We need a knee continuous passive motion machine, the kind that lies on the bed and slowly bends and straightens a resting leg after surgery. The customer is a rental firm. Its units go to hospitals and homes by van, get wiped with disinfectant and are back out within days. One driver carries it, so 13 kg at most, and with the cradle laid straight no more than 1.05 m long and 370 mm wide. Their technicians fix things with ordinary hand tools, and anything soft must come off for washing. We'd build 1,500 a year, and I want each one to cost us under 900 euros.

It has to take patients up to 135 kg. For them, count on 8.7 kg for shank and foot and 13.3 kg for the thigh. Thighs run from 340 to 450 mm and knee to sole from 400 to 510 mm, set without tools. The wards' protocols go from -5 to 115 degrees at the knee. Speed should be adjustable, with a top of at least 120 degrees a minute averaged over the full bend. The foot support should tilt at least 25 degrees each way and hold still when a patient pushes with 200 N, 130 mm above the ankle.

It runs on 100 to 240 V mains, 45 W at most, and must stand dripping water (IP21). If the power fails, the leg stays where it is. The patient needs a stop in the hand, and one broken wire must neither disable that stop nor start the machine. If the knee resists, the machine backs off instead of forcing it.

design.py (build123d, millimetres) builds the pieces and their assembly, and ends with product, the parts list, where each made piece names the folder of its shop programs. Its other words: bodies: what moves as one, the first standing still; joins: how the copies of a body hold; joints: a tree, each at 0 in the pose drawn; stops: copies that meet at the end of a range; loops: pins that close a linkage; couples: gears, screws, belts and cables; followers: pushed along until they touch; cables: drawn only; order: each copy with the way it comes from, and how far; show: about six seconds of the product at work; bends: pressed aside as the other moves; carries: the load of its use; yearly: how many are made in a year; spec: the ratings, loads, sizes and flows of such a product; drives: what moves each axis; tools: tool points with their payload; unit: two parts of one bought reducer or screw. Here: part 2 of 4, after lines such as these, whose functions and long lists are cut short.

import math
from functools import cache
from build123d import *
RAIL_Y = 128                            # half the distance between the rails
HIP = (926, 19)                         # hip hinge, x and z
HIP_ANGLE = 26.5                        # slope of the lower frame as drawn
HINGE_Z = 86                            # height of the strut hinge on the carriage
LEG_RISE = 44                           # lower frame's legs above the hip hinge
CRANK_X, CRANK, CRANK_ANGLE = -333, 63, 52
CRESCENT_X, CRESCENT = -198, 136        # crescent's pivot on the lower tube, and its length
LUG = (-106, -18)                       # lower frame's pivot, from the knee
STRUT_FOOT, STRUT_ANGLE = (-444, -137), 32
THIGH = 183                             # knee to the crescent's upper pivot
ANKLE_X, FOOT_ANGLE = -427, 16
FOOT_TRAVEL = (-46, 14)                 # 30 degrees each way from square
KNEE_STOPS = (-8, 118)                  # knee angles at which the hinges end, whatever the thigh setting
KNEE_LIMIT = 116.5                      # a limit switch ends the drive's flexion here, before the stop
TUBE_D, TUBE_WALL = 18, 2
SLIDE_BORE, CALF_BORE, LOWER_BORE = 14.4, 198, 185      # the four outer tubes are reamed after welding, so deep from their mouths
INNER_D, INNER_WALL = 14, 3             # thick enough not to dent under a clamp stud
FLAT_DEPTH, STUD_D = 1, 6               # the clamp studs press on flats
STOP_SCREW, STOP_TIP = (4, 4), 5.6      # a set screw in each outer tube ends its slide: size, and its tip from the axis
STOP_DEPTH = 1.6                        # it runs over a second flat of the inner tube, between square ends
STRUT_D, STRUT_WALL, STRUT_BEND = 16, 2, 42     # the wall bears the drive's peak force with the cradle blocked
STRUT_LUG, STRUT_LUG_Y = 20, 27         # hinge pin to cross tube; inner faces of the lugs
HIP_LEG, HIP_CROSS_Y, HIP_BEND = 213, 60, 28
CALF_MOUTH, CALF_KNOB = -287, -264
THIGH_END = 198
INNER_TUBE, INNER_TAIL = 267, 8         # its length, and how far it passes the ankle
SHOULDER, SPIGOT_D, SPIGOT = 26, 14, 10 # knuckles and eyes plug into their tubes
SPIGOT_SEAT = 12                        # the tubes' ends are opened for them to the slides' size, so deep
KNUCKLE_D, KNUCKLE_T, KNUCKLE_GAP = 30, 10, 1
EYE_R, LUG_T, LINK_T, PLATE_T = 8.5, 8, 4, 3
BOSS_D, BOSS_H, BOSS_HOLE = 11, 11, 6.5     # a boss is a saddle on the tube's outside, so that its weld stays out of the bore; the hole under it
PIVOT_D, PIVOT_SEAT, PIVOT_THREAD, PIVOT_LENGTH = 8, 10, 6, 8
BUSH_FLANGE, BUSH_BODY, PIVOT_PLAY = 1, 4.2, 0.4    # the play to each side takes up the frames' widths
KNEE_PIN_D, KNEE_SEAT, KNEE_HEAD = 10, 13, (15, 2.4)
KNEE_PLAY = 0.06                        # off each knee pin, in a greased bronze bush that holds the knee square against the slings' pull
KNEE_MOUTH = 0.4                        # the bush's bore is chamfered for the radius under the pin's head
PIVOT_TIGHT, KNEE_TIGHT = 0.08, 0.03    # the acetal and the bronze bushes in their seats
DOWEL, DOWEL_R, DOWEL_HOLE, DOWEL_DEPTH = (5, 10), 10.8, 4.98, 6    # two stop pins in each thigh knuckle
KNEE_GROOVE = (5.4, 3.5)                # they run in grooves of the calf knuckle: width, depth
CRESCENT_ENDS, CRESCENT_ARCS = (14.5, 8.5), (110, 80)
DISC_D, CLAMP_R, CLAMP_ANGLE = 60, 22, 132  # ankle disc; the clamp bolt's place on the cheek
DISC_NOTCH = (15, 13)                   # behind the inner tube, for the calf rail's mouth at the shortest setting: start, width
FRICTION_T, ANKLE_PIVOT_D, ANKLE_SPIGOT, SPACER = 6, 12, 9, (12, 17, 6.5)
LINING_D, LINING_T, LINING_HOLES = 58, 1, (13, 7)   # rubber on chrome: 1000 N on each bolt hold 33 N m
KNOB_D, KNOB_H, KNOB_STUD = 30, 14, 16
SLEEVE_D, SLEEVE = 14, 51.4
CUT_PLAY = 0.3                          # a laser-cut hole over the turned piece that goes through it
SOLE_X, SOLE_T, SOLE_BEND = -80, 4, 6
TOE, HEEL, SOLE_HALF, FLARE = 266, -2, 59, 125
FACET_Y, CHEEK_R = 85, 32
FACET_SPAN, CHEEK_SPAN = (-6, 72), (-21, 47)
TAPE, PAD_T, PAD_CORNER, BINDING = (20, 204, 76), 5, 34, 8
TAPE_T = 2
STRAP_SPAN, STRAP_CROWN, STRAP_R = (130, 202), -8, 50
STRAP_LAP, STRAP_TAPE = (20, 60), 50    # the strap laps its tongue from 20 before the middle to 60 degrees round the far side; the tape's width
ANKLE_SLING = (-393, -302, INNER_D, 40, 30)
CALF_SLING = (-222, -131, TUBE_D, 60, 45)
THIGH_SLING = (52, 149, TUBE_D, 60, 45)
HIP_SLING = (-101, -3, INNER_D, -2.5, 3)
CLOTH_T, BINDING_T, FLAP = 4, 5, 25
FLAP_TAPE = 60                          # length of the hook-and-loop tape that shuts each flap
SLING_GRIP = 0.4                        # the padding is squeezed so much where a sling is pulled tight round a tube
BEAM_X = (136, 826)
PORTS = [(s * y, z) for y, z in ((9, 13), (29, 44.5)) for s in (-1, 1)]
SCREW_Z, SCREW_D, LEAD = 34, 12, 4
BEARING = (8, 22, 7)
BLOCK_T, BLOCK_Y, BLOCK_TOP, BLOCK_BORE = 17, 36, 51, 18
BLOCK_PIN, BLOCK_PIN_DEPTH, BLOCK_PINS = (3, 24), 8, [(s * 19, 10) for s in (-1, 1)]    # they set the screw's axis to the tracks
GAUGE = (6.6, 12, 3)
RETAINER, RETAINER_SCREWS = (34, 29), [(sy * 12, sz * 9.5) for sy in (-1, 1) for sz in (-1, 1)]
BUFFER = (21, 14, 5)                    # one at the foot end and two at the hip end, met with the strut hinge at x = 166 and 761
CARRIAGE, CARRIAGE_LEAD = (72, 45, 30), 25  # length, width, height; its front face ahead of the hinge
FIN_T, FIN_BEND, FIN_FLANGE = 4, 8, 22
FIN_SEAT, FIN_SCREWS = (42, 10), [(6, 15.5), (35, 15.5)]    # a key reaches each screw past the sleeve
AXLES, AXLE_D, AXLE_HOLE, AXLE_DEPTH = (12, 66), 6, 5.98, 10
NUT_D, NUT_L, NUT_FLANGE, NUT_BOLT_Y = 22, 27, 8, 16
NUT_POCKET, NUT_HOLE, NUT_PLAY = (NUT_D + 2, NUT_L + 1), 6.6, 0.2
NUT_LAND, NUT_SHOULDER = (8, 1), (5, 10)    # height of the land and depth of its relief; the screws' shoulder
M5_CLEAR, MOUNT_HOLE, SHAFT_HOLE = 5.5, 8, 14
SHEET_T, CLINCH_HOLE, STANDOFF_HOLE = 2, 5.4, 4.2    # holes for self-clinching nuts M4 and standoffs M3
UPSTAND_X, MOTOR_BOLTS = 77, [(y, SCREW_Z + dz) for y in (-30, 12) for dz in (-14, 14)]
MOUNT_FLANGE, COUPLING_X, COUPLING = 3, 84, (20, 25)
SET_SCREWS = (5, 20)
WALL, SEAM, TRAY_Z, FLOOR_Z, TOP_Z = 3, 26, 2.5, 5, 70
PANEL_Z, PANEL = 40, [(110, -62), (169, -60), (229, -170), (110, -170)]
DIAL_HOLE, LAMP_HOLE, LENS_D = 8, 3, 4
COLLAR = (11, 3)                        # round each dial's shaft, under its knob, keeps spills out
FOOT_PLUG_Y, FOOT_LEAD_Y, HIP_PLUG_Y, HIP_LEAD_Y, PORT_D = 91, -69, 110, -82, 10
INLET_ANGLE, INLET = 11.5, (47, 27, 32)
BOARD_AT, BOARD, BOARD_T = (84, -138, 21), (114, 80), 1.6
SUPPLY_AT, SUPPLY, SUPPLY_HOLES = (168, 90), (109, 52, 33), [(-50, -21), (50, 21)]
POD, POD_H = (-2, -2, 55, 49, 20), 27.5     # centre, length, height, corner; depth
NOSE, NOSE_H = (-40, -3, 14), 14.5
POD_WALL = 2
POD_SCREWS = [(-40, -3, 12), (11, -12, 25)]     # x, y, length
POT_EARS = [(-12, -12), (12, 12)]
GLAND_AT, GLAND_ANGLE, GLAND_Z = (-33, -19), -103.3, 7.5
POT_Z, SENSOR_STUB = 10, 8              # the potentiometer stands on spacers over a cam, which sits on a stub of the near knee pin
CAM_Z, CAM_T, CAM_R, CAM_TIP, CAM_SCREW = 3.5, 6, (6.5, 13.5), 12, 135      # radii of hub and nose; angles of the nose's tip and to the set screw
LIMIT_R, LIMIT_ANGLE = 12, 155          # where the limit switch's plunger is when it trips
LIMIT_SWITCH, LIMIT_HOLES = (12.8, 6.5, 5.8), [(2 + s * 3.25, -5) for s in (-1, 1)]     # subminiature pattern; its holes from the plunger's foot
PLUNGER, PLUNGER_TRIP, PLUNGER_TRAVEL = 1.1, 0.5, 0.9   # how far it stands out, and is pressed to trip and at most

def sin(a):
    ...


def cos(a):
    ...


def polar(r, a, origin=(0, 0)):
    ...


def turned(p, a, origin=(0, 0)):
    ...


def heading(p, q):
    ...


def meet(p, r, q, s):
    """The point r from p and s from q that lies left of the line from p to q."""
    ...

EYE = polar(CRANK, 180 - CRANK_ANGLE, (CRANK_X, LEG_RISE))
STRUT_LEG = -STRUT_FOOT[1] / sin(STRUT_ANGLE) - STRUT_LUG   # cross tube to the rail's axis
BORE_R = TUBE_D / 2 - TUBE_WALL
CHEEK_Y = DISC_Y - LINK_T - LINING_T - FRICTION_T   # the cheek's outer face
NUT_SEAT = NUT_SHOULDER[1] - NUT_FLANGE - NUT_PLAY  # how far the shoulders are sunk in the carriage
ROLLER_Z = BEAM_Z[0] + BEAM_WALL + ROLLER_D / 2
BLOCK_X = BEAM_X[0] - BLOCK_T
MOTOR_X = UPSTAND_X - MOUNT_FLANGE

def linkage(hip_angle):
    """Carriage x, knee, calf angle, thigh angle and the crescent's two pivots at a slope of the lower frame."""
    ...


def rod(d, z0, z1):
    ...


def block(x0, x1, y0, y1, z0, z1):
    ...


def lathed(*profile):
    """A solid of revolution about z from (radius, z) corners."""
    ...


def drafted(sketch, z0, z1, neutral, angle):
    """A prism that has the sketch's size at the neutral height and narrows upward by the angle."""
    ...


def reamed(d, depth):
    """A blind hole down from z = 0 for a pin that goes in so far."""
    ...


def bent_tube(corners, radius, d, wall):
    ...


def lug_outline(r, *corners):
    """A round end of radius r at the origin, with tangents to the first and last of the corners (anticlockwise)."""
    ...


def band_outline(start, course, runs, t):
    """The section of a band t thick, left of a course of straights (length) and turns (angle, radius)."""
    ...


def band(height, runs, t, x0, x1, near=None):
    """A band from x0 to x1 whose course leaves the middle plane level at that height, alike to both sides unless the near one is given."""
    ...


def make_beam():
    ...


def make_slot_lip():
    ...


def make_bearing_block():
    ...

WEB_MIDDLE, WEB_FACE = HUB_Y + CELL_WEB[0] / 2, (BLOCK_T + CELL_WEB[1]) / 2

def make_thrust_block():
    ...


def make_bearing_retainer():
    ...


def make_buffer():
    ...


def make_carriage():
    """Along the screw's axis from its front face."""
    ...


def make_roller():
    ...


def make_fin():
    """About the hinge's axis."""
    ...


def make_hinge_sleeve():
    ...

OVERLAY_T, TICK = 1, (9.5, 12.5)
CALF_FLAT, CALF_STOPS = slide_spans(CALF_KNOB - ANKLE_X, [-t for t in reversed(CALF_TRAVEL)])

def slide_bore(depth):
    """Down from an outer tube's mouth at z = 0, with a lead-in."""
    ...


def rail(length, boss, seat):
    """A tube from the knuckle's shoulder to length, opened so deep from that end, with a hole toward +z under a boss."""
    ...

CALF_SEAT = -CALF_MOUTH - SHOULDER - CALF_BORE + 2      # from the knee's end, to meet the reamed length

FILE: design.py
def make_calf_rail():
    with BuildPart() as part:
        add(rail(-CALF_MOUTH, -CALF_KNOB, CALF_SEAT))
        with Locations(along(-CALF_MOUTH, 0, 0, 1)):
            add(slide_bore(CALF_BORE), mode=Mode.SUBTRACT)
        with Locations(across(-CALF_KNOB, 0, 0, -1)):
            add(rod(STOP_SCREW[0], 0, TUBE_D), mode=Mode.SUBTRACT)
    return part.part


def make_thigh_rail():
    return rail(THIGH_END, THIGH, SPIGOT_SEAT)


def make_inner_tube():
    """From the ankle."""
    with BuildPart() as part:
        with BuildSketch(Plane.YZ.offset(-INNER_TAIL)):
            Circle(INNER_D / 2)
            Circle(INNER_D / 2 - INNER_WALL, mode=Mode.SUBTRACT)
        extrude(amount=INNER_TUBE)
        add(block(*CALF_FLAT, -INNER_D, INNER_D, INNER_D / 2 - FLAT_DEPTH, INNER_D), mode=Mode.SUBTRACT)
        add(block(*CALF_STOPS, INNER_D / 2 - STOP_DEPTH, INNER_D, -INNER_D, INNER_D), mode=Mode.SUBTRACT)
    return part.part


def strut_corners():
    end = STRUT_LEG + 3
    return [(end, -RAIL_Y, 0), (0, -RAIL_Y, 0), (0, RAIL_Y, 0), (end, RAIL_Y, 0)]


def make_strut():
    """A U about its cross tube, its ends coped to the calf rails."""
    with BuildPart() as part:
        add(bent_tube(strut_corners(), STRUT_BEND, STRUT_D, STRUT_WALL))
        with Locations(*(Pos(STRUT_LEG, s * RAIL_Y, 0) * Rot(0, 90 + STRUT_ANGLE, 0) for s in (-1, 1))):
            Cylinder(TUBE_D / 2, 120, mode=Mode.SUBTRACT)
    return part.part


def strut_lug_outline():
    with BuildSketch() as sketch:
        add(lug_outline(8.5, (STRUT_LUG - 3, -10), (STRUT_LUG - 3, 10)))
        with Locations((STRUT_LUG, 0)):
            Circle(STRUT_D / 2, mode=Mode.SUBTRACT)
    return sketch.sketch


def make_strut_lug():
    with BuildPart() as part:
        extrude(strut_lug_outline(), PLATE_T, dir=(0, 0, 1))
        Hole(M5_CLEAR / 2)
    return part.part


def rail_lug_outline():
    top = -LUG[1] - TUBE_D / 2
    return lug_outline(8, (13, top), (-13, top))


def make_rail_lug():
    with BuildPart() as part:
        extrude(rail_lug_outline(), LUG_T, dir=(0, 0, 1))
        Hole(PIVOT_THREAD / 2)
    return part.part


def make_tapped_boss():
    """Coped to its tube, which runs along x."""
    with BuildPart() as part:
        Cylinder(BOSS_D / 2, BOSS_H, align=(Align.CENTER, Align.CENTER, Align.MIN))
        chamfer(part.edges().filter_by(GeomType.CIRCLE).sort_by(Axis.Z)[-1], 0.4)
        Hole(STUD_D / 2)
        with Locations(along(0, 0, -BORE_R, 1)):
            Cylinder(TUBE_D / 2, 2 * BOSS_D, mode=Mode.SUBTRACT)
    return part.part


def tube_end(start, y, thick, high, corner):
    """A neck that swells from a flat at start to the tube's size, and the spigot that goes into the tube."""
    with BuildPart() as part:
        with BuildSketch(Plane.YZ.offset(start)):
            with Locations((y, 0)):
                RectangleRounded(thick, high, corner)
        with BuildSketch(Plane.YZ.offset(SHOULDER - 2)):
            RectangleRounded(TUBE_D - 0.2, TUBE_D - 0.2, TUBE_D / 2 - 0.2)
        loft(ruled=True)
        with Locations(Plane.YZ):
            r, end = SPIGOT_D / 2, SHOULDER + SPIGOT
            add(lathed((0, SHOULDER - 2), (TUBE_D / 2, SHOULDER - 2), (TUBE_D / 2, SHOULDER), (r, SHOULDER), (r - 0.5, SHOULDER + 0.5),
                       (r, SHOULDER + 2.5), (r, end - 1), (r - 1, end), (0, end)))
    return part.part


@cache
def knuckle_casting():
    """Half of a knee hinge: its disc lies on the +y side of the tube's axis."""
    y, neck = (KNUCKLE_GAP + KNUCKLE_T) / 2, KNUCKLE_D / 2 + 1
    with BuildPart() as part:
        with Locations(across(0, y, 0, 1)):
            Cylinder(KNUCKLE_D / 2, KNUCKLE_T)
        fillet(part.edges().filter_by(GeomType.CIRCLE).sort_by(Axis.Y)[-1], 1.5)
        with BuildSketch(Plane.YZ):
            with Locations((y - 0.5, 0)):
                RectangleRounded(KNUCKLE_T - 2, 15, 2)
        extrude(amount=neck)
        add(tube_end(neck, y - 0.5, KNUCKLE_T - 2, 15, 2))
    return part.part


def knuckle(bore):
    with BuildPart() as part:
        add(knuckle_casting())
        with Locations(Plane.XZ):
            Cylinder(bore / 2, 2 * TUBE_D, mode=Mode.SUBTRACT)
    return part.part


def knee_groove_arcs():
    """Start and span of the two grooves' middle lines; at either stop both pins meet their grooves' ends."""
    play = math.degrees((KNEE_GROOVE[0] - DOWEL[0]) / 2 / DOWEL_R)
    return [(straight + KNEE_STOPS[0] + play, KNEE_STOPS[1] - KNEE_STOPS[0] - 2 * play) for straight in (90, 270)]


def make_calf_knuckle():
    with BuildPart() as part:
        add(knuckle(KNEE_SEAT))
        with BuildSketch(Plane.XZ.offset(-KNUCKLE_GAP / 2)):
            for start, span in knee_groove_arcs():
                with BuildLine(mode=Mode.PRIVATE) as arc:
                    CenterArc((0, 0), DOWEL_R, start, span)
                SlotArc(arc.edge(), KNEE_GROOVE[0])
        extrude(amount=KNEE_GROOVE[1], dir=(0, 1, 0), mode=Mode.SUBTRACT)
    return part.part


def make_thigh_knuckle():
    with BuildPart() as part:
        add(knuckle(8))
        with Locations(*(across(0, KNUCKLE_GAP / 2, s * DOWEL_R, -1) for s in (-1, 1))):
            add(reamed(DOWEL_HOLE, DOWEL_DEPTH), mode=Mode.SUBTRACT)
    return part.part


EYE_Y = LUG_T / 2 + PIVOT_PLAY + BUSH_FLANGE    # the inner face of the eye's tongue


@cache
def eye_casting():
    # the lower tube's flat end is a welded-in casting, as a pressed flat would be too wide to pass the rail
    neck = 12
    with BuildPart() as part:
        with BuildSketch(Plane.XZ.offset(-EYE_Y)):
            Circle(EYE_R)
            Rectangle(neck, 2 * EYE_R, align=(Align.MIN, Align.CENTER))
        extrude(amount=-LINK_T)
        fillet([e for e in part.edges() if e.center().X < neck - 1 and e.bounding_box().size.Y < 0.1], 0.8)
        add(tube_end(neck, EYE_Y + LINK_T / 2, LINK_T, 2 * EYE_R, 0.8))
    return part.part


def make_tube_eye():
    with BuildPart() as part:
        add(eye_casting())
        with Locations(Plane.XZ):
            Cylinder(PIVOT_SEAT / 2, 2 * TUBE_D, mode=Mode.SUBTRACT)
    return part.part


def crescent_outline():
    ends = (0, 0), (CRESCENT, 0)
    with BuildSketch() as sketch:
        with BuildLine():
            rims = []
            for radius, way in zip(CRESCENT_ARCS, (-1, 1)):
                centre = meet(ends[1], radius + way * CRESCENT_ENDS[1], ends[0], radius + way * CRESCENT_ENDS[0])
                rims.append([polar(radius, heading(centre, end), centre) for end in ends])
                RadiusArc(*rims[-1], radius)
            for k, tip in enumerate((-135, -45)):
                ThreePointArc(rims[0][k], polar(CRESCENT_ENDS[k], tip, ends[k]), rims[1][k])
        make_face()
    return sketch.sketch


def make_crescent():
    with BuildPart() as part:
        extrude(crescent_outline(), LINK_T, dir=(0, 0, 1))
        with Locations((0, 0), (CRESCENT, 0)):
            Hole(PIVOT_SEAT / 2)
    return part.part


def bush_profile(bore, body_d, flange_d, flange, body):
    """Its flange stands on z = 0 and is trapped in the joint, so it cannot leave its seat."""
    r, top = body_d / 2, flange + body
    return [(bore / 2, 0), (flange_d / 2, 0), (flange_d / 2, flange), (r, flange), (r, top - 0.4), (r - 0.3, top), (bore / 2, top)]


PIVOT_BUSH = bush_profile(PIVOT_D + 0.3, PIVOT_SEAT + PIVOT_TIGHT, 13, BUSH_FLANGE, BUSH_BODY)
KNEE_BUSH = bush_profile(KNEE_PIN_D, KNEE_SEAT + KNEE_TIGHT, 16, KNUCKLE_GAP, KNUCKLE_T + 0.3)


def make_pivot_bush():
    with BuildPart() as part:
        add(lathed(*PIVOT_BUSH))
    return part.part


def make_knee_bush():
    with BuildPart() as part:
        add(lathed(*KNEE_BUSH))
        chamfer(part.edges().filter_by(GeomType.CIRCLE).group_by(Axis.Z)[-1].sort_by(SortBy.RADIUS)[0], KNEE_MOUTH)
    return part.part


PIVOT_SHOULDER = BUSH_FLANGE + BUSH_BODY + 2 * PIVOT_PLAY
PIVOT_HEAD, PIVOT_SOCKET, PIVOT_NECK = (12, 3.4), (4, 2.2), (4.7, 1.2)


def pivot_head():
    """The button head's outline from its rim to its flat top, above the shoulder."""
    r, h = PIVOT_HEAD[0] / 2, PIVOT_HEAD[1]
    return (r, PIVOT_SHOULDER + 0.8), (r - 1.3, PIVOT_SHOULDER + h - 0.9), (r - 3.2, PIVOT_SHOULDER + h)


def make_pivot_screw():
    """A shoulder screw, from the face that seats on the boss."""
    r, top, neck, relief = PIVOT_THREAD / 2, PIVOT_SHOULDER + PIVOT_HEAD[1], PIVOT_NECK[0] / 2, PIVOT_NECK[1]
    with BuildPart() as part:
        with BuildSketch(Plane.XZ):
            with BuildLine():
                head = pivot_head()
                Polyline(head[2], (0, top), (0, -PIVOT_LENGTH), (r, -PIVOT_LENGTH), (r, -relief), (neck, -relief), (neck, 0),
                         (PIVOT_D / 2, 0), (PIVOT_D / 2, PIVOT_SHOULDER), (head[0][0], PIVOT_SHOULDER), head[0])
                ThreePointArc(*head)
            make_face()
        revolve(axis=Axis.Z)
        with BuildSketch(Plane.XY.offset(top)):
            RegularPolygon(PIVOT_SOCKET[0] / 2, 6, major_radius=False)
        extrude(amount=-PIVOT_SOCKET[1], mode=Mode.SUBTRACT)
    return part.part


KNEE_SHOULDER, KNEE_SLOT = KNEE_BUSH[-1][1] + 0.1, (2, 2)
STUB_R = SENSOR_STUB / 2 - 0.02         # a slip fit in the cam


def knee_pin_profile(top=KNEE_SHOULDER + KNEE_HEAD[1]):
    """From the tip of its M8 thread to the head; z = 0 seats on the thigh knuckle."""
    r, head = (KNEE_PIN_D - KNEE_PLAY) / 2, KNEE_HEAD[0] / 2
    return [(3.3, -KNUCKLE_T), (4, 0.7 - KNUCKLE_T), (4, -2), (3.1, -2), (3.1, 0), (r - 0.3, 0), (r, 0.3), (r, KNEE_SHOULDER),
            (head, KNEE_SHOULDER), (head, top - 0.5), (head - 0.5, top)]


def sensor_pin_profile():
    """The near knee's pin: the limit cam lies on its head, round a stub that ends under the potentiometer."""
    seat, top = (KNUCKLE_GAP + KNUCKLE_T + z for z in (CAM_Z, POT_Z - 0.2))
    return [*knee_pin_profile(seat), (STUB_R, seat), (STUB_R, top - 0.3), (STUB_R - 0.3, top)]


def slotted_pin(profile):
    """Its slot takes a screwdriver, and on the near side the potentiometer's blade."""
    with BuildPart() as part:
        add(lathed((0, profile[0][1]), *profile, (0, profile[-1][1])))
        with Locations((0, 0, profile[-1][1])):
            Box(2 * KNEE_HEAD[0], KNEE_SLOT[0], 2 * KNEE_SLOT[1], mode=Mode.SUBTRACT)
    return part.part


def make_knee_pin():
    return slotted_pin(knee_pin_profile())


def make_sensor_pin():
    return slotted_pin(sensor_pin_profile())


def clamp_slot():
    """Where the ankle disc's slot starts, and the angle that it spans."""
    return FOOT_ANGLE + CLAMP_ANGLE + FOOT_TRAVEL[0], FOOT_TRAVEL[1] - FOOT_TRAVEL[0]


def ankle_disc_outline():
    with BuildSketch() as sketch:
        Circle(DISC_D / 2)
        with BuildLine(mode=Mode.PRIVATE) as arc:
            CenterArc((0, 0), CLAMP_R, *clamp_slot())
        SlotArc(arc.edge(), 6.4, mode=Mode.SUBTRACT)
        Circle((ANKLE_PIVOT_D + CUT_PLAY) / 2, mode=Mode.SUBTRACT)
        with Locations((DISC_NOTCH[0], 0)):
            RectangleRounded(DISC_D, DISC_NOTCH[1], 1.5, align=(Align.MIN, Align.CENTER), mode=Mode.SUBTRACT)
    return sketch.sketch


def make_ankle_disc():
    with BuildPart() as part:
        extrude(ankle_disc_outline(), LINK_T, dir=(0, 0, 1))
    return part.part


def make_friction_disc():
    with BuildPart() as part:
        with BuildSketch():
            Circle(DISC_D / 2)
            Circle(ANKLE_SPIGOT / 2, mode=Mode.SUBTRACT)
            with Locations((CLAMP_R, 0)):
                Circle(3, mode=Mode.SUBTRACT)
        extrude(amount=FRICTION_T)
    return part.part


def make_friction_lining():
    with BuildPart() as part:
        with BuildSketch():
            Circle(LINING_D / 2)
            for x, d in zip((0, CLAMP_R), LINING_HOLES):
                with Locations((x, 0)):
                    Circle(d / 2, mode=Mode.SUBTRACT)
        extrude(amount=LINING_T)
    return part.part


def ankle_pivot_profile():
    """A flanged nut, from its spigot's end, which is 0.04 tight in the friction disc; the ankle disc turns on the flange, which seats at z = 0."""
    r, spigot, top, end = ANKLE_PIVOT_D / 2, ANKLE_SPIGOT / 2 + 0.02, LINING_T + LINK_T - 0.3, 0.2 - FRICTION_T
    return [(spigot - 0.3, end), (spigot, end + 0.3), (spigot, 0), (r, 0), (r, top - 0.4), (r - 0.4, top)]


def make_ankle_pivot():
    profile = ankle_pivot_profile()
    with BuildPart() as part:
        add(lathed((3, profile[0][1]), *profile, (3, profile[-1][1])))
    return part.part


def make_ankle_spacer():
    with BuildPart() as part:
        Cylinder(SPACER[0] / 2, SPACER[1], align=(Align.CENTER, Align.CENTER, Align.MIN))
        chamfer(part.edges().filter_by(GeomType.CIRCLE).sort_by(Axis.Z)[-1], 0.4)
        Hole(SPACER[2] / 2)
    return part.part


# ================================================================ foot plate and cloth
FACET = (CHEEK_Y - FACET_Y) / sin(45) - (SOLE_BEND + SOLE_T) / sin(45)    # the flat between the two bends
CHEEK_X = SOLE_X + SOLE_BEND + SOLE_T + FACET * sin(45)                   # where the cheek's flat begins


def sole_outline():
    """Across and up the sole."""
    half = [(FACET_Y - 12, HEEL), (FACET_Y - 3, FACET_SPAN[0]), (FACET_Y, FACET_SPAN[0]), (FACET_Y, FACET_SPAN[1]),
            (SOLE_HALF, FLARE), (SOLE_HALF, TOE - 8)]
    other = [(-y, z) for y, z in half]
    with BuildSketch() as sketch:
        with BuildLine():
            Polyline(*reversed(other), *half)
            ThreePointArc(half[-1], (0, TOE), other[-1])
        make_face()
        fillet(sketch.vertices().group_by(Axis.Y)[-1], 24)
        fillet([v for v in sketch.vertices() if abs(v.Y - FLARE) < 1], 40)
    return sketch.sketch


def facet_outline():
    with BuildSketch() as sketch:
        Polygon((0, FACET_SPAN[0]), (FACET, CHEEK_SPAN[0]), (FACET, CHEEK_SPAN[1]), (0, FACET_SPAN[1]), align=None)
    return sketch.sketch


def cheek_outline():
    """About the ankle."""
    with BuildSketch() as sketch:
        add(lug_outline(CHEEK_R, (CHEEK_X, CHEEK_SPAN[1]), (CHEEK_X, CHEEK_SPAN[0])))
        with Locations((0, 0), polar(CLAMP_R, CLAMP_ANGLE)):
            Circle(3.2, mode=Mode.SUBTRACT)
    return sketch.sketch


def make_foot_plate():
    """About the ankle: the sole faces +x, and two bends on each side lead to the cheeks."""
    r = SOLE_BEND + SOLE_T
    facet = polar(r, 135, (SOLE_X + r, FACET_Y))
    with BuildPart() as part:
        for start, course, span in (((SOLE_X + SOLE_T, FACET_Y), 90, FACET_SPAN),
                                    (polar(SOLE_T, -45, polar(FACET, 45, facet)), 45, CHEEK_SPAN)):
            extrude(Pos(0, 0, span[0]) * band_outline(start, course, [(-45, SOLE_BEND)], SOLE_T), span[1] - span[0], dir=(0, 0, 1))
        slant = Plane((*facet, 0), x_dir=(1, 1, 0), z_dir=(1, -1, 0))
        extrude(slant * facet_outline(), SOLE_T, dir=slant.z_dir)
        extrude(Plane.XZ.offset(-CHEEK_Y) * cheek_outline(), SOLE_T, dir=(0, -1, 0))
        mirror(about=Plane.XZ)
        extrude(Plane.YZ.offset(SOLE_X) * sole_outline(), SOLE_T, dir=(1, 0, 0))
    return part.part


def tape_outline():
    with BuildSketch() as sketch:
        with Locations((0, (TAPE[0] + TAPE[1]) / 2)):
            RectangleRounded(TAPE[2], TAPE[1] - TAPE[0], 2)
    return sketch.sketch


def make_hook_tape():
    with BuildPart() as part:
        extrude(tape_outline(), TAPE_T, dir=(0, 0, 1))
    return part.part


def pad_outline(inset):
    with BuildSketch() as sketch:
        with Locations((0, (HEEL + TOE) / 2 + 3)):
            RectangleRounded(2 * (SOLE_HALF + 4 - inset), TOE - HEEL + 4 - 2 * inset, PAD_CORNER - inset)
    return sketch.sketch


def make_foot_pad():
    with BuildPart() as part:
        extrude(pad_outline(BINDING), PAD_T, dir=(0, 0, 1))
    return part.part


def make_pad_binding():
    with BuildPart() as part:
        extrude(pad_outline(0) - pad_outline(BINDING), PAD_T + 1, dir=(0, 0, 1))
    return part.part


PAD_X = SOLE_X + SOLE_T + TAPE_T        # the pad's back, on the hook tape
STRAP_WIDTH = STRAP_SPAN[1] - STRAP_SPAN[0] - 2 * BINDING
STRAP_LEG = STRAP_CROWN - STRAP_R - (PAD_X + PAD_T + 1)     # from the instep's curve down to the pad's edge
TONGUE_DROP = CLOTH_T + TAPE_T          # the tongue lies so far inside the strap
TONGUE_FLAT = SOLE_HALF + 4 - BINDING + TONGUE_DROP - STRAP_R
# Height, far course and near course. The strap comes from the near edge of the pad, and is pulled tight over the tongue from the far edge.
STRAP = STRAP_CROWN, [TONGUE_FLAT, (-STRAP_LAP[1], STRAP_R)], [SOLE_HALF - 1 - STRAP_R, (-90, STRAP_R), STRAP_LEG]
STRAP_TONGUE = STRAP_CROWN - TONGUE_DROP, [TONGUE_FLAT, (-90, STRAP_R - TONGUE_DROP), STRAP_LEG], [STRAP_LAP[0]]
STRAP_CLOSURE = STRAP_CROWN - TAPE_T, [TONGUE_FLAT, (-STRAP_LAP[1], STRAP_R - TAPE_T)], [STRAP_LAP[0]]


def strap_band(layer, t, width):
    height, far, near = layer
    return band(height, far, t, 0, width, near)


def make_foot_strap():
    return strap_band(STRAP, CLOTH_T, STRAP_WIDTH)


def make_strap_binding():
    return strap_band(STRAP, BINDING_T, BINDING)


def make_strap_tongue():
    return strap_band(STRAP_TONGUE, CLOTH_T, STRAP_WIDTH)


def make_tongue_binding():
    return strap_band(STRAP_TONGUE, BINDING_T, BINDING)


def make_strap_tape():
    return strap_band(STRAP_CLOSURE, TAPE_T, STRAP_TAPE)


def sling_course(sling, flap=True):
    """From the belly over the tube, and back under it to the flap, which hook-and-loop tape holds to the belly."""
    _, _, d, sag, slope = sling
    r, middle, lift = d / 2 - SLING_GRIP, 10, max(0, 30 - slope)
    y, z = polar(r, 90 + slope, (RAIL_Y - middle, sag))
    belly = (y * sin(slope) - z * cos(slope)) / (1 - cos(slope))
    span = (y - belly * sin(slope)) / cos(slope)
    if not flap:
        return [middle, (slope, belly), span, (-slope - 90, r)]
    fold, r_fold = slope + lift, 12
    back = (r * (1 + cos(fold)) - TAPE_T - r_fold * (1 - cos(fold))) / sin(fold)
    return [middle, (slope, belly), span, (-slope - 180 - lift, r), back, (fold, r_fold), FLAP]


def flap_places(sling, cloth):
    """Where the tapes lie on a sling's two flaps, which are so wide."""
    point, course = (0, -sling[3]), 0
    for run in sling_course(sling):
        if isinstance(run, tuple):
            angle, radius = run
            side = math.copysign(90, angle)
            point, course = polar(radius, course + angle - side, polar(radius, course + side, point)), course + angle
        else:
            point = polar(run, course, point)
    y, z = polar(-FLAP / 2, course, point)
    return [Pos(sling[0] + BINDING + cloth / 2, s * y, z) * Rot(s * sling[4], 0, 0) for s in (-1, 1)]


def make_sling_tape():
    with BuildPart() as part:
        with BuildSketch():
            RectangleRounded(FLAP_TAPE, FLAP, 2)
        extrude(amount=TAPE_T)
    return part.part


def cloth_width(sling):
    return sling[1] - sling[0] - 2 * BINDING


def sling_cloth(sling):
    return band(-sling[3], sling_course(sling), CLOTH_T, 0, cloth_width(sling))


def sling_binding(sling, flap=True):
    return band(-sling[3], sling_course(sling, flap), BINDING_T, 0, BINDING)


def make_ankle_sling():
    return sling_cloth(ANKLE_SLING)


def make_ankle_binding():
    return sling_binding(ANKLE_SLING)


def make_calf_sling():
    return sling_cloth(CALF_SLING)


def make_thigh_sling():
    return sling_cloth(THIGH_SLING)


def make_leg_binding():
    return sling_binding(CALF_SLING)


HIP_FLAP = -HIP_BEND - 2 - HIP_SLING[0] - BINDING     # the flaps stop short of the tube's bends


def make_hip_sling():
    with BuildPart() as part:
        add(band(-HIP_SLING[3], sling_course(HIP_SLING), CLOTH_T, 0, HIP_FLAP))
        add(band(-HIP_SLING[3], sling_course(HIP_SLING, False), CLOTH_T, HIP_FLAP, cloth_width(HIP_SLING)))
    return part.part


def make_hip_binding():
    return sling_binding(HIP_SLING)


def make_seat_binding():
    return sling_binding(HIP_SLING, False)


# ================================================================ knee sensor
def pod_plan(inset):
    x, y, length, height, corner = POD
    with BuildSketch() as sketch:
        with Locations((x, y)):
            RectangleRounded(length - 2 * inset, height - 2 * inset, corner - inset)
    return sketch.sketch


def nose_plan(inset):
    x, y, r = NOSE
    with BuildSketch() as sketch:
        with Locations((x, y)):
            add(lug_outline(r - inset, (28, -21 + inset), (28, 17 - inset)))
    return sketch.sketch


@cache
def pod_body(inset, z0):
    with BuildPart() as nose:
        add(drafted(nose_plan(inset), z0, NOSE_H - inset, 0, 4))
        fillet([e for e in nose.faces().sort_by(Axis.Z)[-1].edges() if e.center().X < NOSE[0] + 26], 4.5 - inset)
    with BuildPart() as part:
        add(drafted(pod_plan(inset), z0, POD_H - inset, 0, 8))
        fillet(part.faces().sort_by(Axis.Z)[-1].edges(), 4.5 - inset)
        add(nose.part)
        if not inset:
            fillet([e for e in part.edges(Select.NEW) if e.center().Z > z0 + 0.5], 6)
    return part.part


GLAND_PLACE = Pos(*GLAND_AT, GLAND_Z) * Rot(0, 0, GLAND_ANGLE) * Rot(0, 90, 0)


def gland_notch():
    with BuildPart() as part:
        with BuildSketch():
            Circle(3.5)
            Polygon((0, -3.5), (12, -3.8), (12, 3.8), (0, 3.5), align=None)
        extrude(amount=4, both=True)
    return GLAND_PLACE * part.part


def make_sensor_cover():
    with BuildPart() as room:
        add(pod_body(POD_WALL, -1))
        for x, y, length in POD_SCREWS:
            with Locations((x, y)):
                add(lathed((0, PLATE_T), (3.3, PLATE_T), (3.5, length - 2), (4.6, length - 1.8), (4.7, POD_H), (0, POD_H)), mode=Mode.SUBTRACT)
    with BuildPart() as cover:
        add(pod_body(0, 0))
        add([room.part, gland_notch()], mode=Mode.SUBTRACT)
        for x, y, length in POD_SCREWS:
            with Locations((x, y)):
                add(lathed((0, 0), (1.85, 0), (1.6, length), (3.1, length), (3.2, POD_H + 1), (0, POD_H + 1)), mode=Mode.SUBTRACT)
    return cover.part


def sensor_plate_outline():
    with BuildSketch() as sketch:
        add(pod_plan(POD_WALL + 0.7))
        add(nose_plan(POD_WALL + 0.7))
        Circle(KNEE_HEAD[0] / 2 + 0.5, mode=Mode.SUBTRACT)
    return sketch.sketch


LIMIT_AT = turned((LIMIT_R, PLUNGER_TRIP - PLUNGER), LIMIT_ANGLE)       # the plunger's foot
LIMIT_SCREWS = [turned(p, LIMIT_ANGLE, LIMIT_AT) for p in LIMIT_HOLES]


def make_sensor_plate():
    with BuildPart() as part:
        extrude(sensor_plate_outline(), PLATE_T, dir=(0, 0, 1))
        with Locations(*POT_EARS, *(p[:2] for p in POD_SCREWS)):
            Hole(1.5)
        with Locations(*LIMIT_SCREWS):
            Hole(1)
    return part.part


def limit_cam_outline():
    """The nose's radial face, on the x axis, presses the plunger."""
    hub, nose = CAM_R
    with BuildSketch() as sketch:
        Circle(hub)
        Polygon((0, 0), (nose, 0), polar(nose, CAM_TIP), polar(hub, CAM_TIP + math.degrees(math.acos(hub / nose))), align=None)
    return sketch.sketch


CAM_SCREW_PLACE = Rot(0, 0, CAM_SCREW) * Pos(0, 0, CAM_T / 2) * Rot(0, 90, 0)


def make_limit_cam():
    with BuildPart() as part:
        extrude(limit_cam_outline(), CAM_T, dir=(0, 0, 1))
        Hole(SENSOR_STUB / 2)
        with Locations(CAM_SCREW_PLACE):
            add(rod(3, 0, CAM_R[1]), mode=Mode.SUBTRACT)
    return part.part


# ================================================================ placing
def link(point, angle):
    """A link's frame: its origin in the side view, and x raised by the angle."""
    return Pos(point[0], 0, point[1]) * Rot(0, -angle, 0)


def across(x, y, z, way):
    """Turns a piece's z toward +y or -y."""
    return Pos(x, y, z) * Rot(-90 * way, 0, 0)


def along(x, y, z, way):
    """Turns a piece's z toward +x or -x, its y staying up."""
    return Plane((x, y, z), x_dir=(0, way, 0), z_dir=(way, 0, 0)).location


def flat(x, y, z, t):
    """Stands a flat piece t thick upright, its middle at y."""
    return across(x, y + t / 2, z, -1)


def spot(frame, x, y, z):
    return list((frame * Pos(x, y, z)).position)


def way(frame, x, y, z):
    return list((frame * Pos(x, y, z)).position - frame.position)


CARRIAGE_X, KNEE, CALF_ANGLE, THIGH_ANGLE, CRESCENT_LOW, CRESCENT_HIGH = linkage(HIP_ANGLE)
LOWER_FRAME = link(HIP, -HIP_ANGLE)
CALF_FRAME = link(KNEE, CALF_ANGLE)
THIGH_FRAME = link(KNEE, THIGH_ANGLE)
CRESCENT_FRAME = link(CRESCENT_LOW, heading(CRESCENT_LOW, CRESCENT_HIGH))
STRUT_FRAME = CALF_FRAME * link(STRUT_FOOT, STRUT_ANGLE)
ANKLE_FRAME = CALF_FRAME * Pos(ANKLE_X, 0, 0)
FOOT_FRAME = ANKLE_FRAME * Rot(0, -FOOT_ANGLE, 0)
POD_FRAME = CALF_FRAME * across(0, -RAIL_Y - KNUCKLE_GAP / 2 - KNUCKLE_T, 0, -1)

# ================================================================ standard parts
BUTTON_HEADS = {4: (7.6, 2.2, 2.5), 5: (9.5, 2.75, 3), 6: (10.5, 3.3, 4)}   # ISO 7380: diameter, height, key


def domed_screw(d, length, head, height, point=0.5, tip=None):
    with BuildPart() as part:
        with BuildSketch(Plane.XZ):
            with BuildLine():
                rim, crown_edge = (head / 2, 0.15 * height), (0.24 * head, height)
                Polyline(crown_edge, (0, height), (0, -length), (tip or d / 2 - point, -length), (d / 2, point - length), (d / 2, 0), (head / 2, 0), rim)
                RadiusArc(crown_edge, rim, 0.6 * head)
            make_face()
        revolve(axis=Axis.Z)
    return part.part


def with_socket(screw, key, top, depth):
    with BuildPart() as part:
        add(screw)
        with BuildSketch(Plane.XY.offset(top)):
            RegularPolygon(key / 2, 6, major_radius=False)
        extrude(amount=-depth, mode=Mode.SUBTRACT)
    return part.part


def with_cross(screw, top):
    with BuildPart() as part:
        add(screw)
        with Locations((0, 0, top)), PolarLocations(0, 2, angular_range=180):
            Box(2.8, 0.8, 2.6, mode=Mode.SUBTRACT)
    return part.part


def button_screw(d, length):
    head, height, key = BUTTON_HEADS[d]
    return with_socket(domed_screw(d, length, head, height), key, height, 0.55 * height)


def pan_screw(length):
    return with_cross(domed_screw(3, length, 5.6, 2.4, 0.35), 2.4)


CAP_HEADS = {2: (3.8, 1.5), 3: (5.5, 2.5), 5: (8.5, 4)}     # ISO 4762: diameter, key


def cap_screw(d, length):
    r, head, key, point = d / 2, CAP_HEADS[d][0] / 2, CAP_HEADS[d][1], 0.12 * d
    body = lathed((0, -length), (r - point, -length), (r, point - length), (r, 0), (head, 0), (head, 0.9 * d), (head - 0.08 * d, d), (0, d))
    return with_socket(body, key, d, d / 2)


def make_housing_screw():
    return with_cross(domed_screw(3.5, 13, 6.6, 2.9, 2.8, 0.35), 2.9)


def set_screw(d, length):
    r = d / 2
    return with_socket(lathed((0, -length), (0.7 * r, -length), (r, 0.3 * r - length), (r, 0), (0, 0)), r, 0, r)


def make_ball_nut_screw():
    """A shoulder screw M4, from the face that seats."""
    r, top = NUT_SHOULDER[0] / 2, NUT_SHOULDER[1]
    body = lathed((0, -8), (1.5, -8), (2, -7.5), (2, 0), (r, 0), (r, top), (4.5, top), (4.5, top + 3.6), (4.1, top + 4), (0, top + 4))
    return with_socket(body, 2.5, top + 4, 2)


NUTS = {3: (5.5, 2.4, 4), 4: (7, 3.2, 5)}   # across flats, height, height with a nylon insert


def hex_nut(d, locking=False):
    flats, height, top = NUTS[d]
    r, corner, bevel = flats / 2, 0.585 * flats, 0.14 * height
    with BuildPart() as part:
        with BuildSketch():
            RegularPolygon(r, 6, major_radius=False)
        extrude(amount=height)
        add(lathed((d / 2, 0), (r, 0), (corner, bevel), (corner, height - bevel), (r, height), (d / 2, height)), mode=Mode.INTERSECT)
        if locking:
            add(lathed((d / 2, height), (0.95 * r, height), (0.8 * r, top), (d / 2, top)))
    return part.part


def make_tray_nut():
    """Self-clinching M4."""
    return lathed((2, -0.9), (CLINCH_HOLE / 2, -0.9), (CLINCH_HOLE / 2, 0), (3.95, 0), (3.95, 2), (2, 2))


def ring(bore, d, height):
    return lathed((bore / 2, 0), (d / 2, 0), (d / 2, height), (bore / 2, height))


def pin(d, length):
    r = d / 2
    return lathed((0, 0), (r - 0.4, 0), (r, 0.4), (r, length - 0.4), (r - 0.4, length), (0, length))


def spring_pin(d, length):
    """A coiled spring pin, as it sits in its hole."""
    with BuildPart() as part:
        add(pin(d, length))
        Hole(0.3 * d)
    return part.part


def stud(d, length):
    return lathed((0, 0), (d / 2, 0), (d / 2, length - 0.12 * d), (0.39 * d, length), (0, length))


def make_rubber_foot():
    return lathed((0, 0), (10, 0), (8.4, -TRAY_Z), (0, -TRAY_Z))


def make_circlip():
    with BuildPart() as part:
        add(ring(7, 14, 0.9))
        add(block(0, 8, -2.9, 2.9, -1, 2), mode=Mode.SUBTRACT)
    return part.part


def make_inner_ring():
    return ring(BEARING[0], 12.5, BEARING[2])


def make_outer_ring():
    """With its balls and shields."""
    r, w = BEARING[1] / 2, BEARING[2]
    return lathed((6.55, 0.4), (9.3, 0.4), (9.3, 0), (r - 0.3, 0), (r, 0.3), (r, w - 0.3), (r - 0.3, w), (9.3, w), (9.3, w - 0.4), (6.55, w - 0.4))


# ================================================================ bought units, their insides
SCREW_END = BEAM_X[1] + BLOCK_T - BLOCK_X   # from the fixed bearings' outer face to the floating one's
SHAFT_FLAT = 0.5


def make_ball_screw():
    """Rolled 12 x 4, bought with its ends machined for the coupling, the locknut, the bearings (k5) and the circlip."""
    r, j, shoulder = SCREW_D / 2, BEARING[0] / 2, SCREW_END - BEARING[2]
    with BuildPart() as part:
        add(lathed((0, -21), (2.6, -21), (3, -20.6), (3, -9), (j - 0.5, -9), (j, -8.5), (j, 2 * BEARING[2]), (r, 2 * BEARING[2]), (r, shoulder),
                   (j, shoulder), (j, SCREW_END), (3.5, SCREW_END), (3.5, SCREW_END + 0.95), (j, SCREW_END + 0.95), (j, SCREW_END + 2.5),
                   (j - 0.5, SCREW_END + 3), (0, SCREW_END + 3)))
        add(block(-4, 4, 3 - SHAFT_FLAT, 4, -22, -11), mode=Mode.SUBTRACT)
    return part.part


def make_ball_nut():
    """SFU1204: body 22, flange 42 with flats, holes on a circle of 32; the two level holes come opened for the shoulder screws."""
    with BuildPart() as part:
        with BuildSketch():
            Circle(21)
            Rectangle(50, 30, mode=Mode.INTERSECT)
            with PolarLocations(NUT_BOLT_Y, 8) as holes:
                places = [p for p in holes.locations if abs(p.position.X) > 1]
            with Locations(*places):
                Circle(2.4, mode=Mode.SUBTRACT)
            with GridLocations(2 * NUT_BOLT_Y, 0, 2, 1):
                Circle(NUT_HOLE / 2, mode=Mode.SUBTRACT)
        extrude(amount=NUT_FLANGE)
        add(rod(NUT_D, -NUT_L, 0))
        Hole(SCREW_D / 2 + 0.05)
    return part.part


def make_locknut():
    with BuildPart() as part:
        add(lathed((4, 0), (6, 0), (6, -1), (8, -1), (8, -7), (4, -7)))
        Box(14, 20, 20, mode=Mode.INTERSECT)
    return part.part


def make_coupling():
    """Two hubs and a rubber spider; bores 8 and 6."""
    r, length = COUPLING[0] / 2, COUPLING[1]
    with BuildPart() as part:
        add(lathed((4, 0), (r, 0), (r, 10), (r - 0.6, 10), (r - 0.6, length - 10), (r, length - 10), (r, length), (3, length), (3, length / 2), (4, length / 2)))
        with Locations(*(across(0, 0, z, 1) for z in SET_SCREWS)):
            add(rod(4, 0, r + 1), mode=Mode.SUBTRACT)
    return part.part


GEARBOX, MOTOR_AXIS, MOTOR = (-38, 20, 40, 34), (4, -17), (31, 57)


def make_gearmotor():
    """From its output face: worm box, motor and terminals, with a Hall sensor in the end cap; four M4 holes on 28 x 42."""
    x0, x1, height, depth = GEARBOX
    with BuildPart() as part:
        with BuildSketch():
            with Locations(((x0 + x1) / 2, 0)):
                RectangleRounded(x1 - x0, height, 4)
        extrude(amount=-depth)
        with Locations(Plane((x0, *MOTOR_AXIS), z_dir=(-1, 0, 0))):
            r = MOTOR[0] / 2
            add(lathed((0, -2), (r, -2), (r, MOTOR[1] - 1), (r - 1, MOTOR[1]), (5, MOTOR[1]), (5, MOTOR[1] + 3), (0, MOTOR[1] + 3)))
        with Locations(*((x0 - MOTOR[1], MOTOR_AXIS[0], MOTOR_AXIS[1] + dz) for dz in (-11, 11))):
            Box(10, 3, 1)
        with Locations(*((y, z - SCREW_Z) for y, z in MOTOR_BOLTS)):
            Hole(2, 8)
        Hole(4.05, 10)
    return part.part


def make_gearmotor_shaft():
    with BuildPart() as part:
        add(lathed((0, -10), (4, -10), (4, 21.5), (3.5, 22), (0, 22)))
        add(block(-4, 4, 4 - SHAFT_FLAT, 5, 9, 23), mode=Mode.SUBTRACT)
    return part.part


def make_strain_gauge():
    """A foil with two grids at each root of the web, under a coat that holds its lead."""
    width, length, height = GAUGE
    with BuildPart() as part:
        Box(width, length, 1, align=(Align.CENTER, Align.CENTER, Align.MIN))
        add(rod(width - 2, 0, height))
    return part.part


MOUNT = 2 * MOUNT_FLANGE + SHEET_T


def make_motor_mount():
    inner, outer = MOUNT_FLANGE, MOUNT_FLANGE + SHEET_T
    return lathed((2.1, 0), (5.5, 0), (5.5, inner), (4, inner), (4, outer), (5.5, outer), (5.5, MOUNT), (2.1, MOUNT))


def make_power_supply():
    length, width, height = SUPPLY
    with BuildPart() as part:
        with BuildSketch():
            RectangleRounded(length, width, 3)
            with Locations(*SUPPLY_HOLES):
                Circle(1.75, mode=Mode.SUBTRACT)
        extrude(amount=3)
        Box(length - 22, width, height, align=(Align.CENTER, Align.CENTER, Align.MIN))
        Box(length - 4, 20, 16, align=(Align.CENTER, Align.CENTER, Align.MIN))      # terminal blocks
    return part.part


def make_mains_inlet():
    """IEC 60320 C14 with a fuse drawer and a switch; the housing's wall lies between flange and ribs."""
    width, height, depth = INLET
    with BuildPart() as part:
        add(block(-1.2, depth, -width / 2, width / 2, -height / 2, height / 2))
        add(block(-3.2, -1.2, -width / 2 - 2, width / 2 + 2, -height / 2 - 2, height / 2 + 2))
        add(block(4, 6, -width / 2 - 2, width / 2 + 2, -height / 2 - 2, height / 2 + 2))
        add(block(-5.5, -3, 9, 20, -9, 9))
        with BuildSketch(Plane.YZ.offset(-4)):
            Polygon((-20, -4), (4, -4), (4, 6), (-1, 12), (-15, 12), (-20, 6), align=None)
            with Locations((-15, 2), (-8, 6), (-1, 2)):
                Rectangle(2, 4, mode=Mode.SUBTRACT)
        extrude(amount=18, dir=(1, 0, 0), mode=Mode.SUBTRACT)
        with Locations(*((depth, y, 0) for y in (-12, 0, 12))):
            Box(14, 0.8, 4.8)
    return part.part


def make_earth_tag():
    with BuildPart() as part:
        add(ring(4.3, 8, 0.8))
        add(block(-12, -3, -2, 2, 0, 0.8))
        add(block(-18, -9, -2, 2, 0, 3.6))
    return part.part


DIAL_Z = PANEL_Z + OVERLAY_T + 1 - BOARD_AT[2] - BOARD_T    # the knob's underside, above the board
DIAL_SHAFT = DIAL_Z + 10


def make_dial_pot():
    with BuildPart() as part:
        Box(12, 10, 7, align=(Align.CENTER, Align.CENTER, Align.MIN))
        add(rod(8, 7, 10))
        add(rod(6.1, 4, 11), mode=Mode.SUBTRACT)
    return part.part


def make_dial_shaft():
    """6 mm with a flat to 4.5."""
    with BuildPart() as part:
        add(rod(6, 4, DIAL_SHAFT))
        add(block(-4, -1.5, -4, 4, DIAL_Z, DIAL_SHAFT), mode=Mode.SUBTRACT)
    return part.part


def make_dial_knob():
    with BuildPart() as part:
        add(lathed((0, 0), (7.8, 0), (6.8, 14), (5.8, 15), (0, 15)))
        with BuildSketch():
            Circle(3)
            with Locations((-1.5, 0)):
                Rectangle(4, 8, align=(Align.MAX, Align.CENTER), mode=Mode.SUBTRACT)
        extrude(amount=DIAL_SHAFT - DIAL_Z, mode=Mode.SUBTRACT)
        with Locations((5.6, 0, 0)):        # pointer
            Cylinder(2.4, 15.6, align=(Align.CENTER, Align.CENTER, Align.MIN))
        add(rod(COLLAR[0] + 1, 0, COLLAR[1] - OVERLAY_T), mode=Mode.SUBTRACT)       # the skirt laps the cover's collar
    return part.part


def make_lamp():
    top = PANEL_Z - WALL - 1 - BOARD_AT[2] - BOARD_T
    return lathed((0, 0), (2.3, 0), (2.3, top - 5.5), (1.5, top - 5.5), (1.5, top - 1), (0.8, top), (0, top))


def make_lamp_lens():
    """From under its head, which lies flush in the overlay; its shank is 0.08 tight in the cover."""
    r = LAMP_HOLE / 2 + 0.04
    return lathed((0, -WALL), (r - 0.4, -WALL), (r, 0.4 - WALL), (r, 0), (LENS_D / 2, 0), (LENS_D / 2, OVERLAY_T), (0, OVERLAY_T))


VH_PLUG, XH_PLUG, MICRO_FIT_PLUG = 16.5, 10, 17.6    # heights of the headers with their plugs


def socket(length, width, height):
    """A keyed header with its plug."""
    with BuildPart() as part:
        Box(width, length, height - 3, align=(Align.CENTER, Align.CENTER, Align.MIN))
        Box(width - 1.5, length - 1, height, align=(Align.CENTER, Align.CENTER, Align.MIN))
        with Locations((width / 2, 0, height / 2)):
            Box(1.6, 2.5, height - 4)
    return part.part


KNEE_POT, POT_EAR = (19, 14), 2


def make_knee_pot():
    """Its ears are slotted, so that it centres itself on the knee pin; the controller learns 0 and 90 degrees."""
    with BuildPart() as part:
        with BuildSketch():
            SlotCenterPoint((0, 0), POT_EARS[1], 8)
            for ear in POT_EARS:
                with Locations(ear):
                    SlotOverall(4.4, 3.2, rotation=-45, mode=Mode.SUBTRACT)
        extrude(amount=POT_EAR)
        add(rod(KNEE_POT[0], 0, KNEE_POT[1]))
        add(rod(6.1, 0, 8), mode=Mode.SUBTRACT)
    return part.part


def make_knee_pot_shaft():
    with BuildPart() as part:
        add(rod(6, -0.1, 8))
        Box(5.6, KNEE_SLOT[0] - 0.05, 2 * KNEE_SLOT[1])
    return part.part


PLUNGER_SIZE = (1.2, 2.9)
LIMIT_TAGS = [(sum(x for x, _ in LIMIT_HOLES) / 2 + k * 5.08, -LIMIT_SWITCH[1] - 1.75) for k in (-1, 0, 1)]


def make_limit_switch():
    """From the plunger's foot, lying on its side; the plunger points to +y."""
    length, height, width = LIMIT_SWITCH
    with BuildPart() as part:
        with Locations((LIMIT_TAGS[1][0], 0)):
            Box(length, height, width, align=(Align.CENTER, Align.MAX, Align.MIN))
        with Locations(*((x, y, width / 2) for x, y in LIMIT_TAGS)):
            Box(0.5, 3.5, 2)
        with Locations((0, 0, width / 2)):
            Box(PLUNGER_SIZE[0] + 0.1, 2 * (1.5 + PLUNGER_TRAVEL), PLUNGER_SIZE[1] + 0.1, mode=Mode.SUBTRACT)
        with Locations(*LIMIT_HOLES):
            Hole(1.1)
    return part.part


def make_limit_plunger():
    thick, width = PLUNGER_SIZE
    with BuildPart() as part:
        with BuildSketch(Plane.XY.offset(LIMIT_SWITCH[2] / 2)):
            with Locations((0, PLUNGER - thick / 2)):
                Circle(thick / 2)
                Rectangle(thick, 1.5 + PLUNGER - thick / 2, align=(Align.CENTER, Align.MAX))
        extrude(amount=width / 2, both=True)
    return part.part


def star():
    with BuildPart() as part:
        with BuildSketch(Plane.XY.offset(4)) as lobed:
            Circle(KNOB_D / 2)
            with PolarLocations(KNOB_D / 2 + 3, 7):
                Circle(4.8, mode=Mode.SUBTRACT)
            fillet(lobed.vertices(), 2.5)
        extrude(amount=KNOB_H - 4)
        add(lathed((0, 0), (7, 0), (8, 4), (KNOB_D / 2 - 1, 4), (KNOB_D / 2 + 0.5, 5.5), (KNOB_D / 2 + 0.5, KNOB_H - 2.5),
                   (KNOB_D / 2 - 3, KNOB_H), (0, KNOB_H)), mode=Mode.INTERSECT)
        add(lathed((0, 0), (7, 0), (8.5, 5), (0, 5)))
    return part.part


def make_clamp_knob():
    """From its stud's tip."""
    with BuildPart() as part:
        with Locations((0, 0, KNOB_STUD)):
            add(star())
        add(rod(STUD_D, 0, KNOB_STUD))
    return part.part


def make_ankle_knob():
    with BuildPart() as part:
        add(star())
        Hole(3)
    return part.part


def tube_plug(d, wall):
    """Its three ribs are 0.3 wider than the bore on each side."""
    r, core = d / 2, d / 2 - wall - 0.5
    ribs = [(core + rise, z + dz) for z in (-8, -5.5, -3) for rise, dz in ((0, 0), (0.8, 1.2), (0.8, 1.6), (0, 1.6))]
    return lathed((0, -8), *ribs, (core, 0), (r, 0), (r, 1.4), (r - 1, 2.2), (0, 2.4))


def make_blanking_plug():
    r = PORT_D / 2
    return lathed((0, -5), (r + 1.5, -5), (r + 1.5, -3.4), (r, -3.4), (r, 0.15), (8.5, 0.15), (8.5, 1.2), (6.5, 2.8), (3.5, 3.7), (0, 4))


LEAD_D, RELIEF = 4, 18


def strain_relief(hole, wall, flange):
    """A grommet with a ribbed, tapering sleeve, which comes moulded on its lead."""
    r, bore = hole / 2, LEAD_D / 2
    ribs = [(r + 0.6 - (r - 2.4) * z / RELIEF - dent, z) for k in range(3, RELIEF - 2, 3) for z, dent in ((k, 0), (k + 1.6, 0), (k + 1.7, 0.6), (k + 2.9, 0.6))]
    return lathed((bore, -wall - 1.5), (r + flange, -wall - 1.5), (r + flange, -wall), (r, -wall), (r, 0), (r + 1.4, 0), (r + 1.4, 2), *ribs, (3, RELIEF), (bore, RELIEF))


GRIP_R, GRIP = 14, 72


def make_hand_switch():
    with BuildPart() as part:
        with BuildSketch(Plane.XZ):
            with BuildLine():
                Polyline((GRIP_R, GRIP - 22), (GRIP_R, GRIP - 2), (GRIP_R - 2, GRIP), (5.6, GRIP), (5.6, GRIP - 6), (0, GRIP - 6), (0, 0), (3.5, 0), (4.5, 14), (8, 16))
                TangentArc((GRIP_R, GRIP - 22), (8, 16), tangent=(0, -1))
            make_face()
        revolve(axis=Axis.Z)
    return part.part


def make_hand_button():
    return lathed((0, -4), (5.5, -4), (5.5, 4), (4.5, 5), (0, 5.3))


SIDES = (-1, 1)
FLOOR_TOP = FLOOR_Z + SHEET_T
CARRIAGE_FRAME = Pos(CARRIAGE_X - CARRIAGE_LEAD, 0, SCREW_Z)
BOARD_FRAME = Pos(*BOARD_AT) * Pos(0, 0, BOARD_T)
BOARD_TOP = BOARD_AT[2] + BOARD_T
SWITCH_FRAME = along(430, 88, GRIP_R, 1)
EYE_FRAME = LOWER_FRAME * link(EYE, -CRANK_ANGLE)
BOSS_Y = BORE_R + BOSS_H                # a boss's face, from its tube's axis
GAUGE_PLACE = along(BEAM_X[0] - WEB_FACE, -WEB_MIDDLE, SCREW_Z, -1)
LIMIT_FRAME = POD_FRAME * Pos(*LIMIT_AT, PLATE_T) * Rot(0, 0, LIMIT_ANGLE)
CAM_FRAME = POD_FRAME * Pos(0, 0, CAM_Z) * Rot(0, 0, LIMIT_ANGLE + KNEE_LIMIT - CALF_ANGLE + THIGH_ANGLE)
STUD_TIP = INNER_D / 2 - FLAT_DEPTH
KNEE_Y = KNUCKLE_GAP / 2
CLAMP = polar(CLAMP_R, CLAMP_ANGLE)
DIAL_ANGLES = (-70, 90, -80)
PAD_FRAME = FOOT_FRAME * along(PAD_X, 0, 0, 1)
STRAP_FRAME = FOOT_FRAME * Pos(0, 0, STRAP_SPAN[1]) * Rot(0, 90, 0)
FLAP_PLACES = [frame * place for frame, sling, cloth in (
    (CALF_FRAME, ANKLE_SLING, cloth_width(ANKLE_SLING)), (CALF_FRAME, CALF_SLING, cloth_width(CALF_SLING)),
    (THIGH_FRAME, THIGH_SLING, cloth_width(THIGH_SLING)), (LOWER_FRAME * Pos(0, 0, LEG_RISE), HIP_SLING, HIP_FLAP)) for place in flap_places(sling, cloth)]
STOP_TOP = STOP_TIP + STOP_SCREW[1]
# The six pivots, each from the face that its screw seats on: lugs, lower bosses, thigh bosses.
PIVOTS = [frame * across(x, s * (RAIL_Y + y), z, s) for frame, x, y, z in (
    (CALF_FRAME, LUG[0], LUG_T / 2, LUG[1]), (LOWER_FRAME, CRESCENT_X, BOSS_Y, LEG_RISE), (THIGH_FRAME, THIGH, BOSS_Y, 0)) for s in SIDES]
BUSHES = [p * Pos(0, 0, PIVOT_PLAY) for p in PIVOTS] + [across(CARRIAGE_X, s * (SLEEVE / 2 + BUSH_FLANGE), HINGE_Z, -s) for s in SIDES]

if __name__ == "__main__":
    def copies(piece, places):
        return [place * piece for place in places]

    def bindings(piece, frame, sling):
        return copies(piece, [frame * Pos(x, 0, 0) for x in (sling[0], sling[1] - BINDING)])

    def from_below(places, z):
        return [Pos(x, y, z) * Rot(180, 0, 0) for x, y in places]

    assembly = Compound(children=[
        Location() * make_beam(),  # Beam-1
        *copies(make_slot_lip(), [Pos(sum(BEAM_X) / 2, 0, 0) * Rot(0, 0, a) for a in (180, 0)]),  # Slot lip
        along(BEAM_X[0], 0, SCREW_Z, -1) * make_thrust_block(),  # Thrust block-1
        GAUGE_PLACE * make_strain_gauge(),  # Strain gauge-1
        along(BEAM_X[1], 0, SCREW_Z, 1) * make_bearing_block(),  # Bearing block-1
        *copies(cap_screw(5, 30), [along(x + s * BLOCK_T, y, z, s) for x, s in zip(BEAM_X, SIDES) for y, z in PORTS]),  # Block screw
        *copies(spring_pin(*BLOCK_PIN), [along(x - s * BLOCK_PIN_DEPTH, y, z, s) for x, s in zip(BEAM_X, SIDES) for y, z in BLOCK_PINS]),  # Block pin
        *copies(make_buffer(), [along(BEAM_X[0], 0, SCREW_Z, 1), *(along(BEAM_X[1] - k * BUFFER[2], 0, SCREW_Z, -1) for k in (0, 1))]),  # Buffer
        along(BLOCK_X, 0, SCREW_Z, 1) * make_ball_screw(),  # Ball screw-1
        *copies(make_inner_ring(), [along(BLOCK_X + k * BEARING[2], 0, SCREW_Z, 1) for k in (0, 1)]),  # Thrust inner ring
        *copies(make_outer_ring(), [along(BLOCK_X + k * BEARING[2], 0, SCREW_Z, 1) for k in (0, 1)]),  # Thrust outer ring
        along(BLOCK_X + SCREW_END, 0, SCREW_Z, -1) * make_inner_ring(),  # Floating inner ring-1
        along(BLOCK_X + SCREW_END, 0, SCREW_Z, -1) * make_outer_ring(),  # Floating outer ring-1
        along(BLOCK_X + SCREW_END, 0, SCREW_Z, 1) * make_circlip(),  # Circlip-1
        along(BLOCK_X, 0, SCREW_Z, -1) * make_bearing_retainer(),  # Bearing retainer-1
        *copies(cap_screw(3, 10), [along(BLOCK_X - PLATE_T, y, SCREW_Z + z, -1) for y, z in RETAINER_SCREWS]),  # Retainer screw
        along(BLOCK_X, 0, SCREW_Z, 1) * make_locknut(),  # Locknut-1
        along(COUPLING_X, 0, SCREW_Z, 1) * make_coupling(),  # Coupling-1
        *copies(set_screw(4, 6), [Pos(COUPLING_X + x, 0, SCREW_Z + r - SHAFT_FLAT + 6) for x, r in zip(SET_SCREWS, (4, 3))]),  # Set screw
        along(MOTOR_X, 0, SCREW_Z, 1) * make_gearmotor(),  # Gearmotor-1
        along(MOTOR_X, 0, SCREW_Z, 1) * make_gearmotor_shaft(),  # Gearmotor shaft-1
        *copies(make_motor_mount(), [along(MOTOR_X, y, z, 1) for y, z in MOTOR_BOLTS]),  # Motor mount
        *copies(ring(4.3, 9, 0.8), [along(MOTOR_X + MOUNT, y, z, 1) for y, z in MOTOR_BOLTS]),  # Motor washer
        *copies(button_screw(4, 16), [along(MOTOR_X + MOUNT + 0.8, y, z, 1) for y, z in MOTOR_BOLTS]),  # Motor screw

        CARRIAGE_FRAME * make_carriage(),  # Carriage-1
        CARRIAGE_FRAME * along(CARRIAGE[0], 0, 0, 1) * make_ball_nut(),  # Ball nut-1
        *copies(make_ball_nut_screw(), [CARRIAGE_FRAME * along(CARRIAGE[0] - NUT_SEAT, s * NUT_BOLT_Y, 0, 1) for s in SIDES]),  # Ball nut screw
        *copies(pin(AXLE_D, 22), [CARRIAGE_FRAME * across(x, s * (CARRIAGE[1] / 2 - AXLE_DEPTH), ROLLER_Z - SCREW_Z, s) for x in AXLES for s in SIDES]),  # Roller axle
        *copies(make_roller(), [CARRIAGE_FRAME * across(x, s * (CARRIAGE[1] / 2 + 0.2), ROLLER_Z - SCREW_Z, s) for x in AXLES for s in SIDES]),  # Roller
        Pos(CARRIAGE_X, 0, HINGE_Z) * make_fin(),  # Fin-1
        *copies(button_screw(5, 12), [CARRIAGE_FRAME * Pos(x, y, FIN_SEAT[1] + FIN_T) for x, y in FIN_SCREWS]),  # Fin screw
        across(CARRIAGE_X, 0, HINGE_Z, 1) * make_hinge_sleeve(),  # Hinge sleeve-1
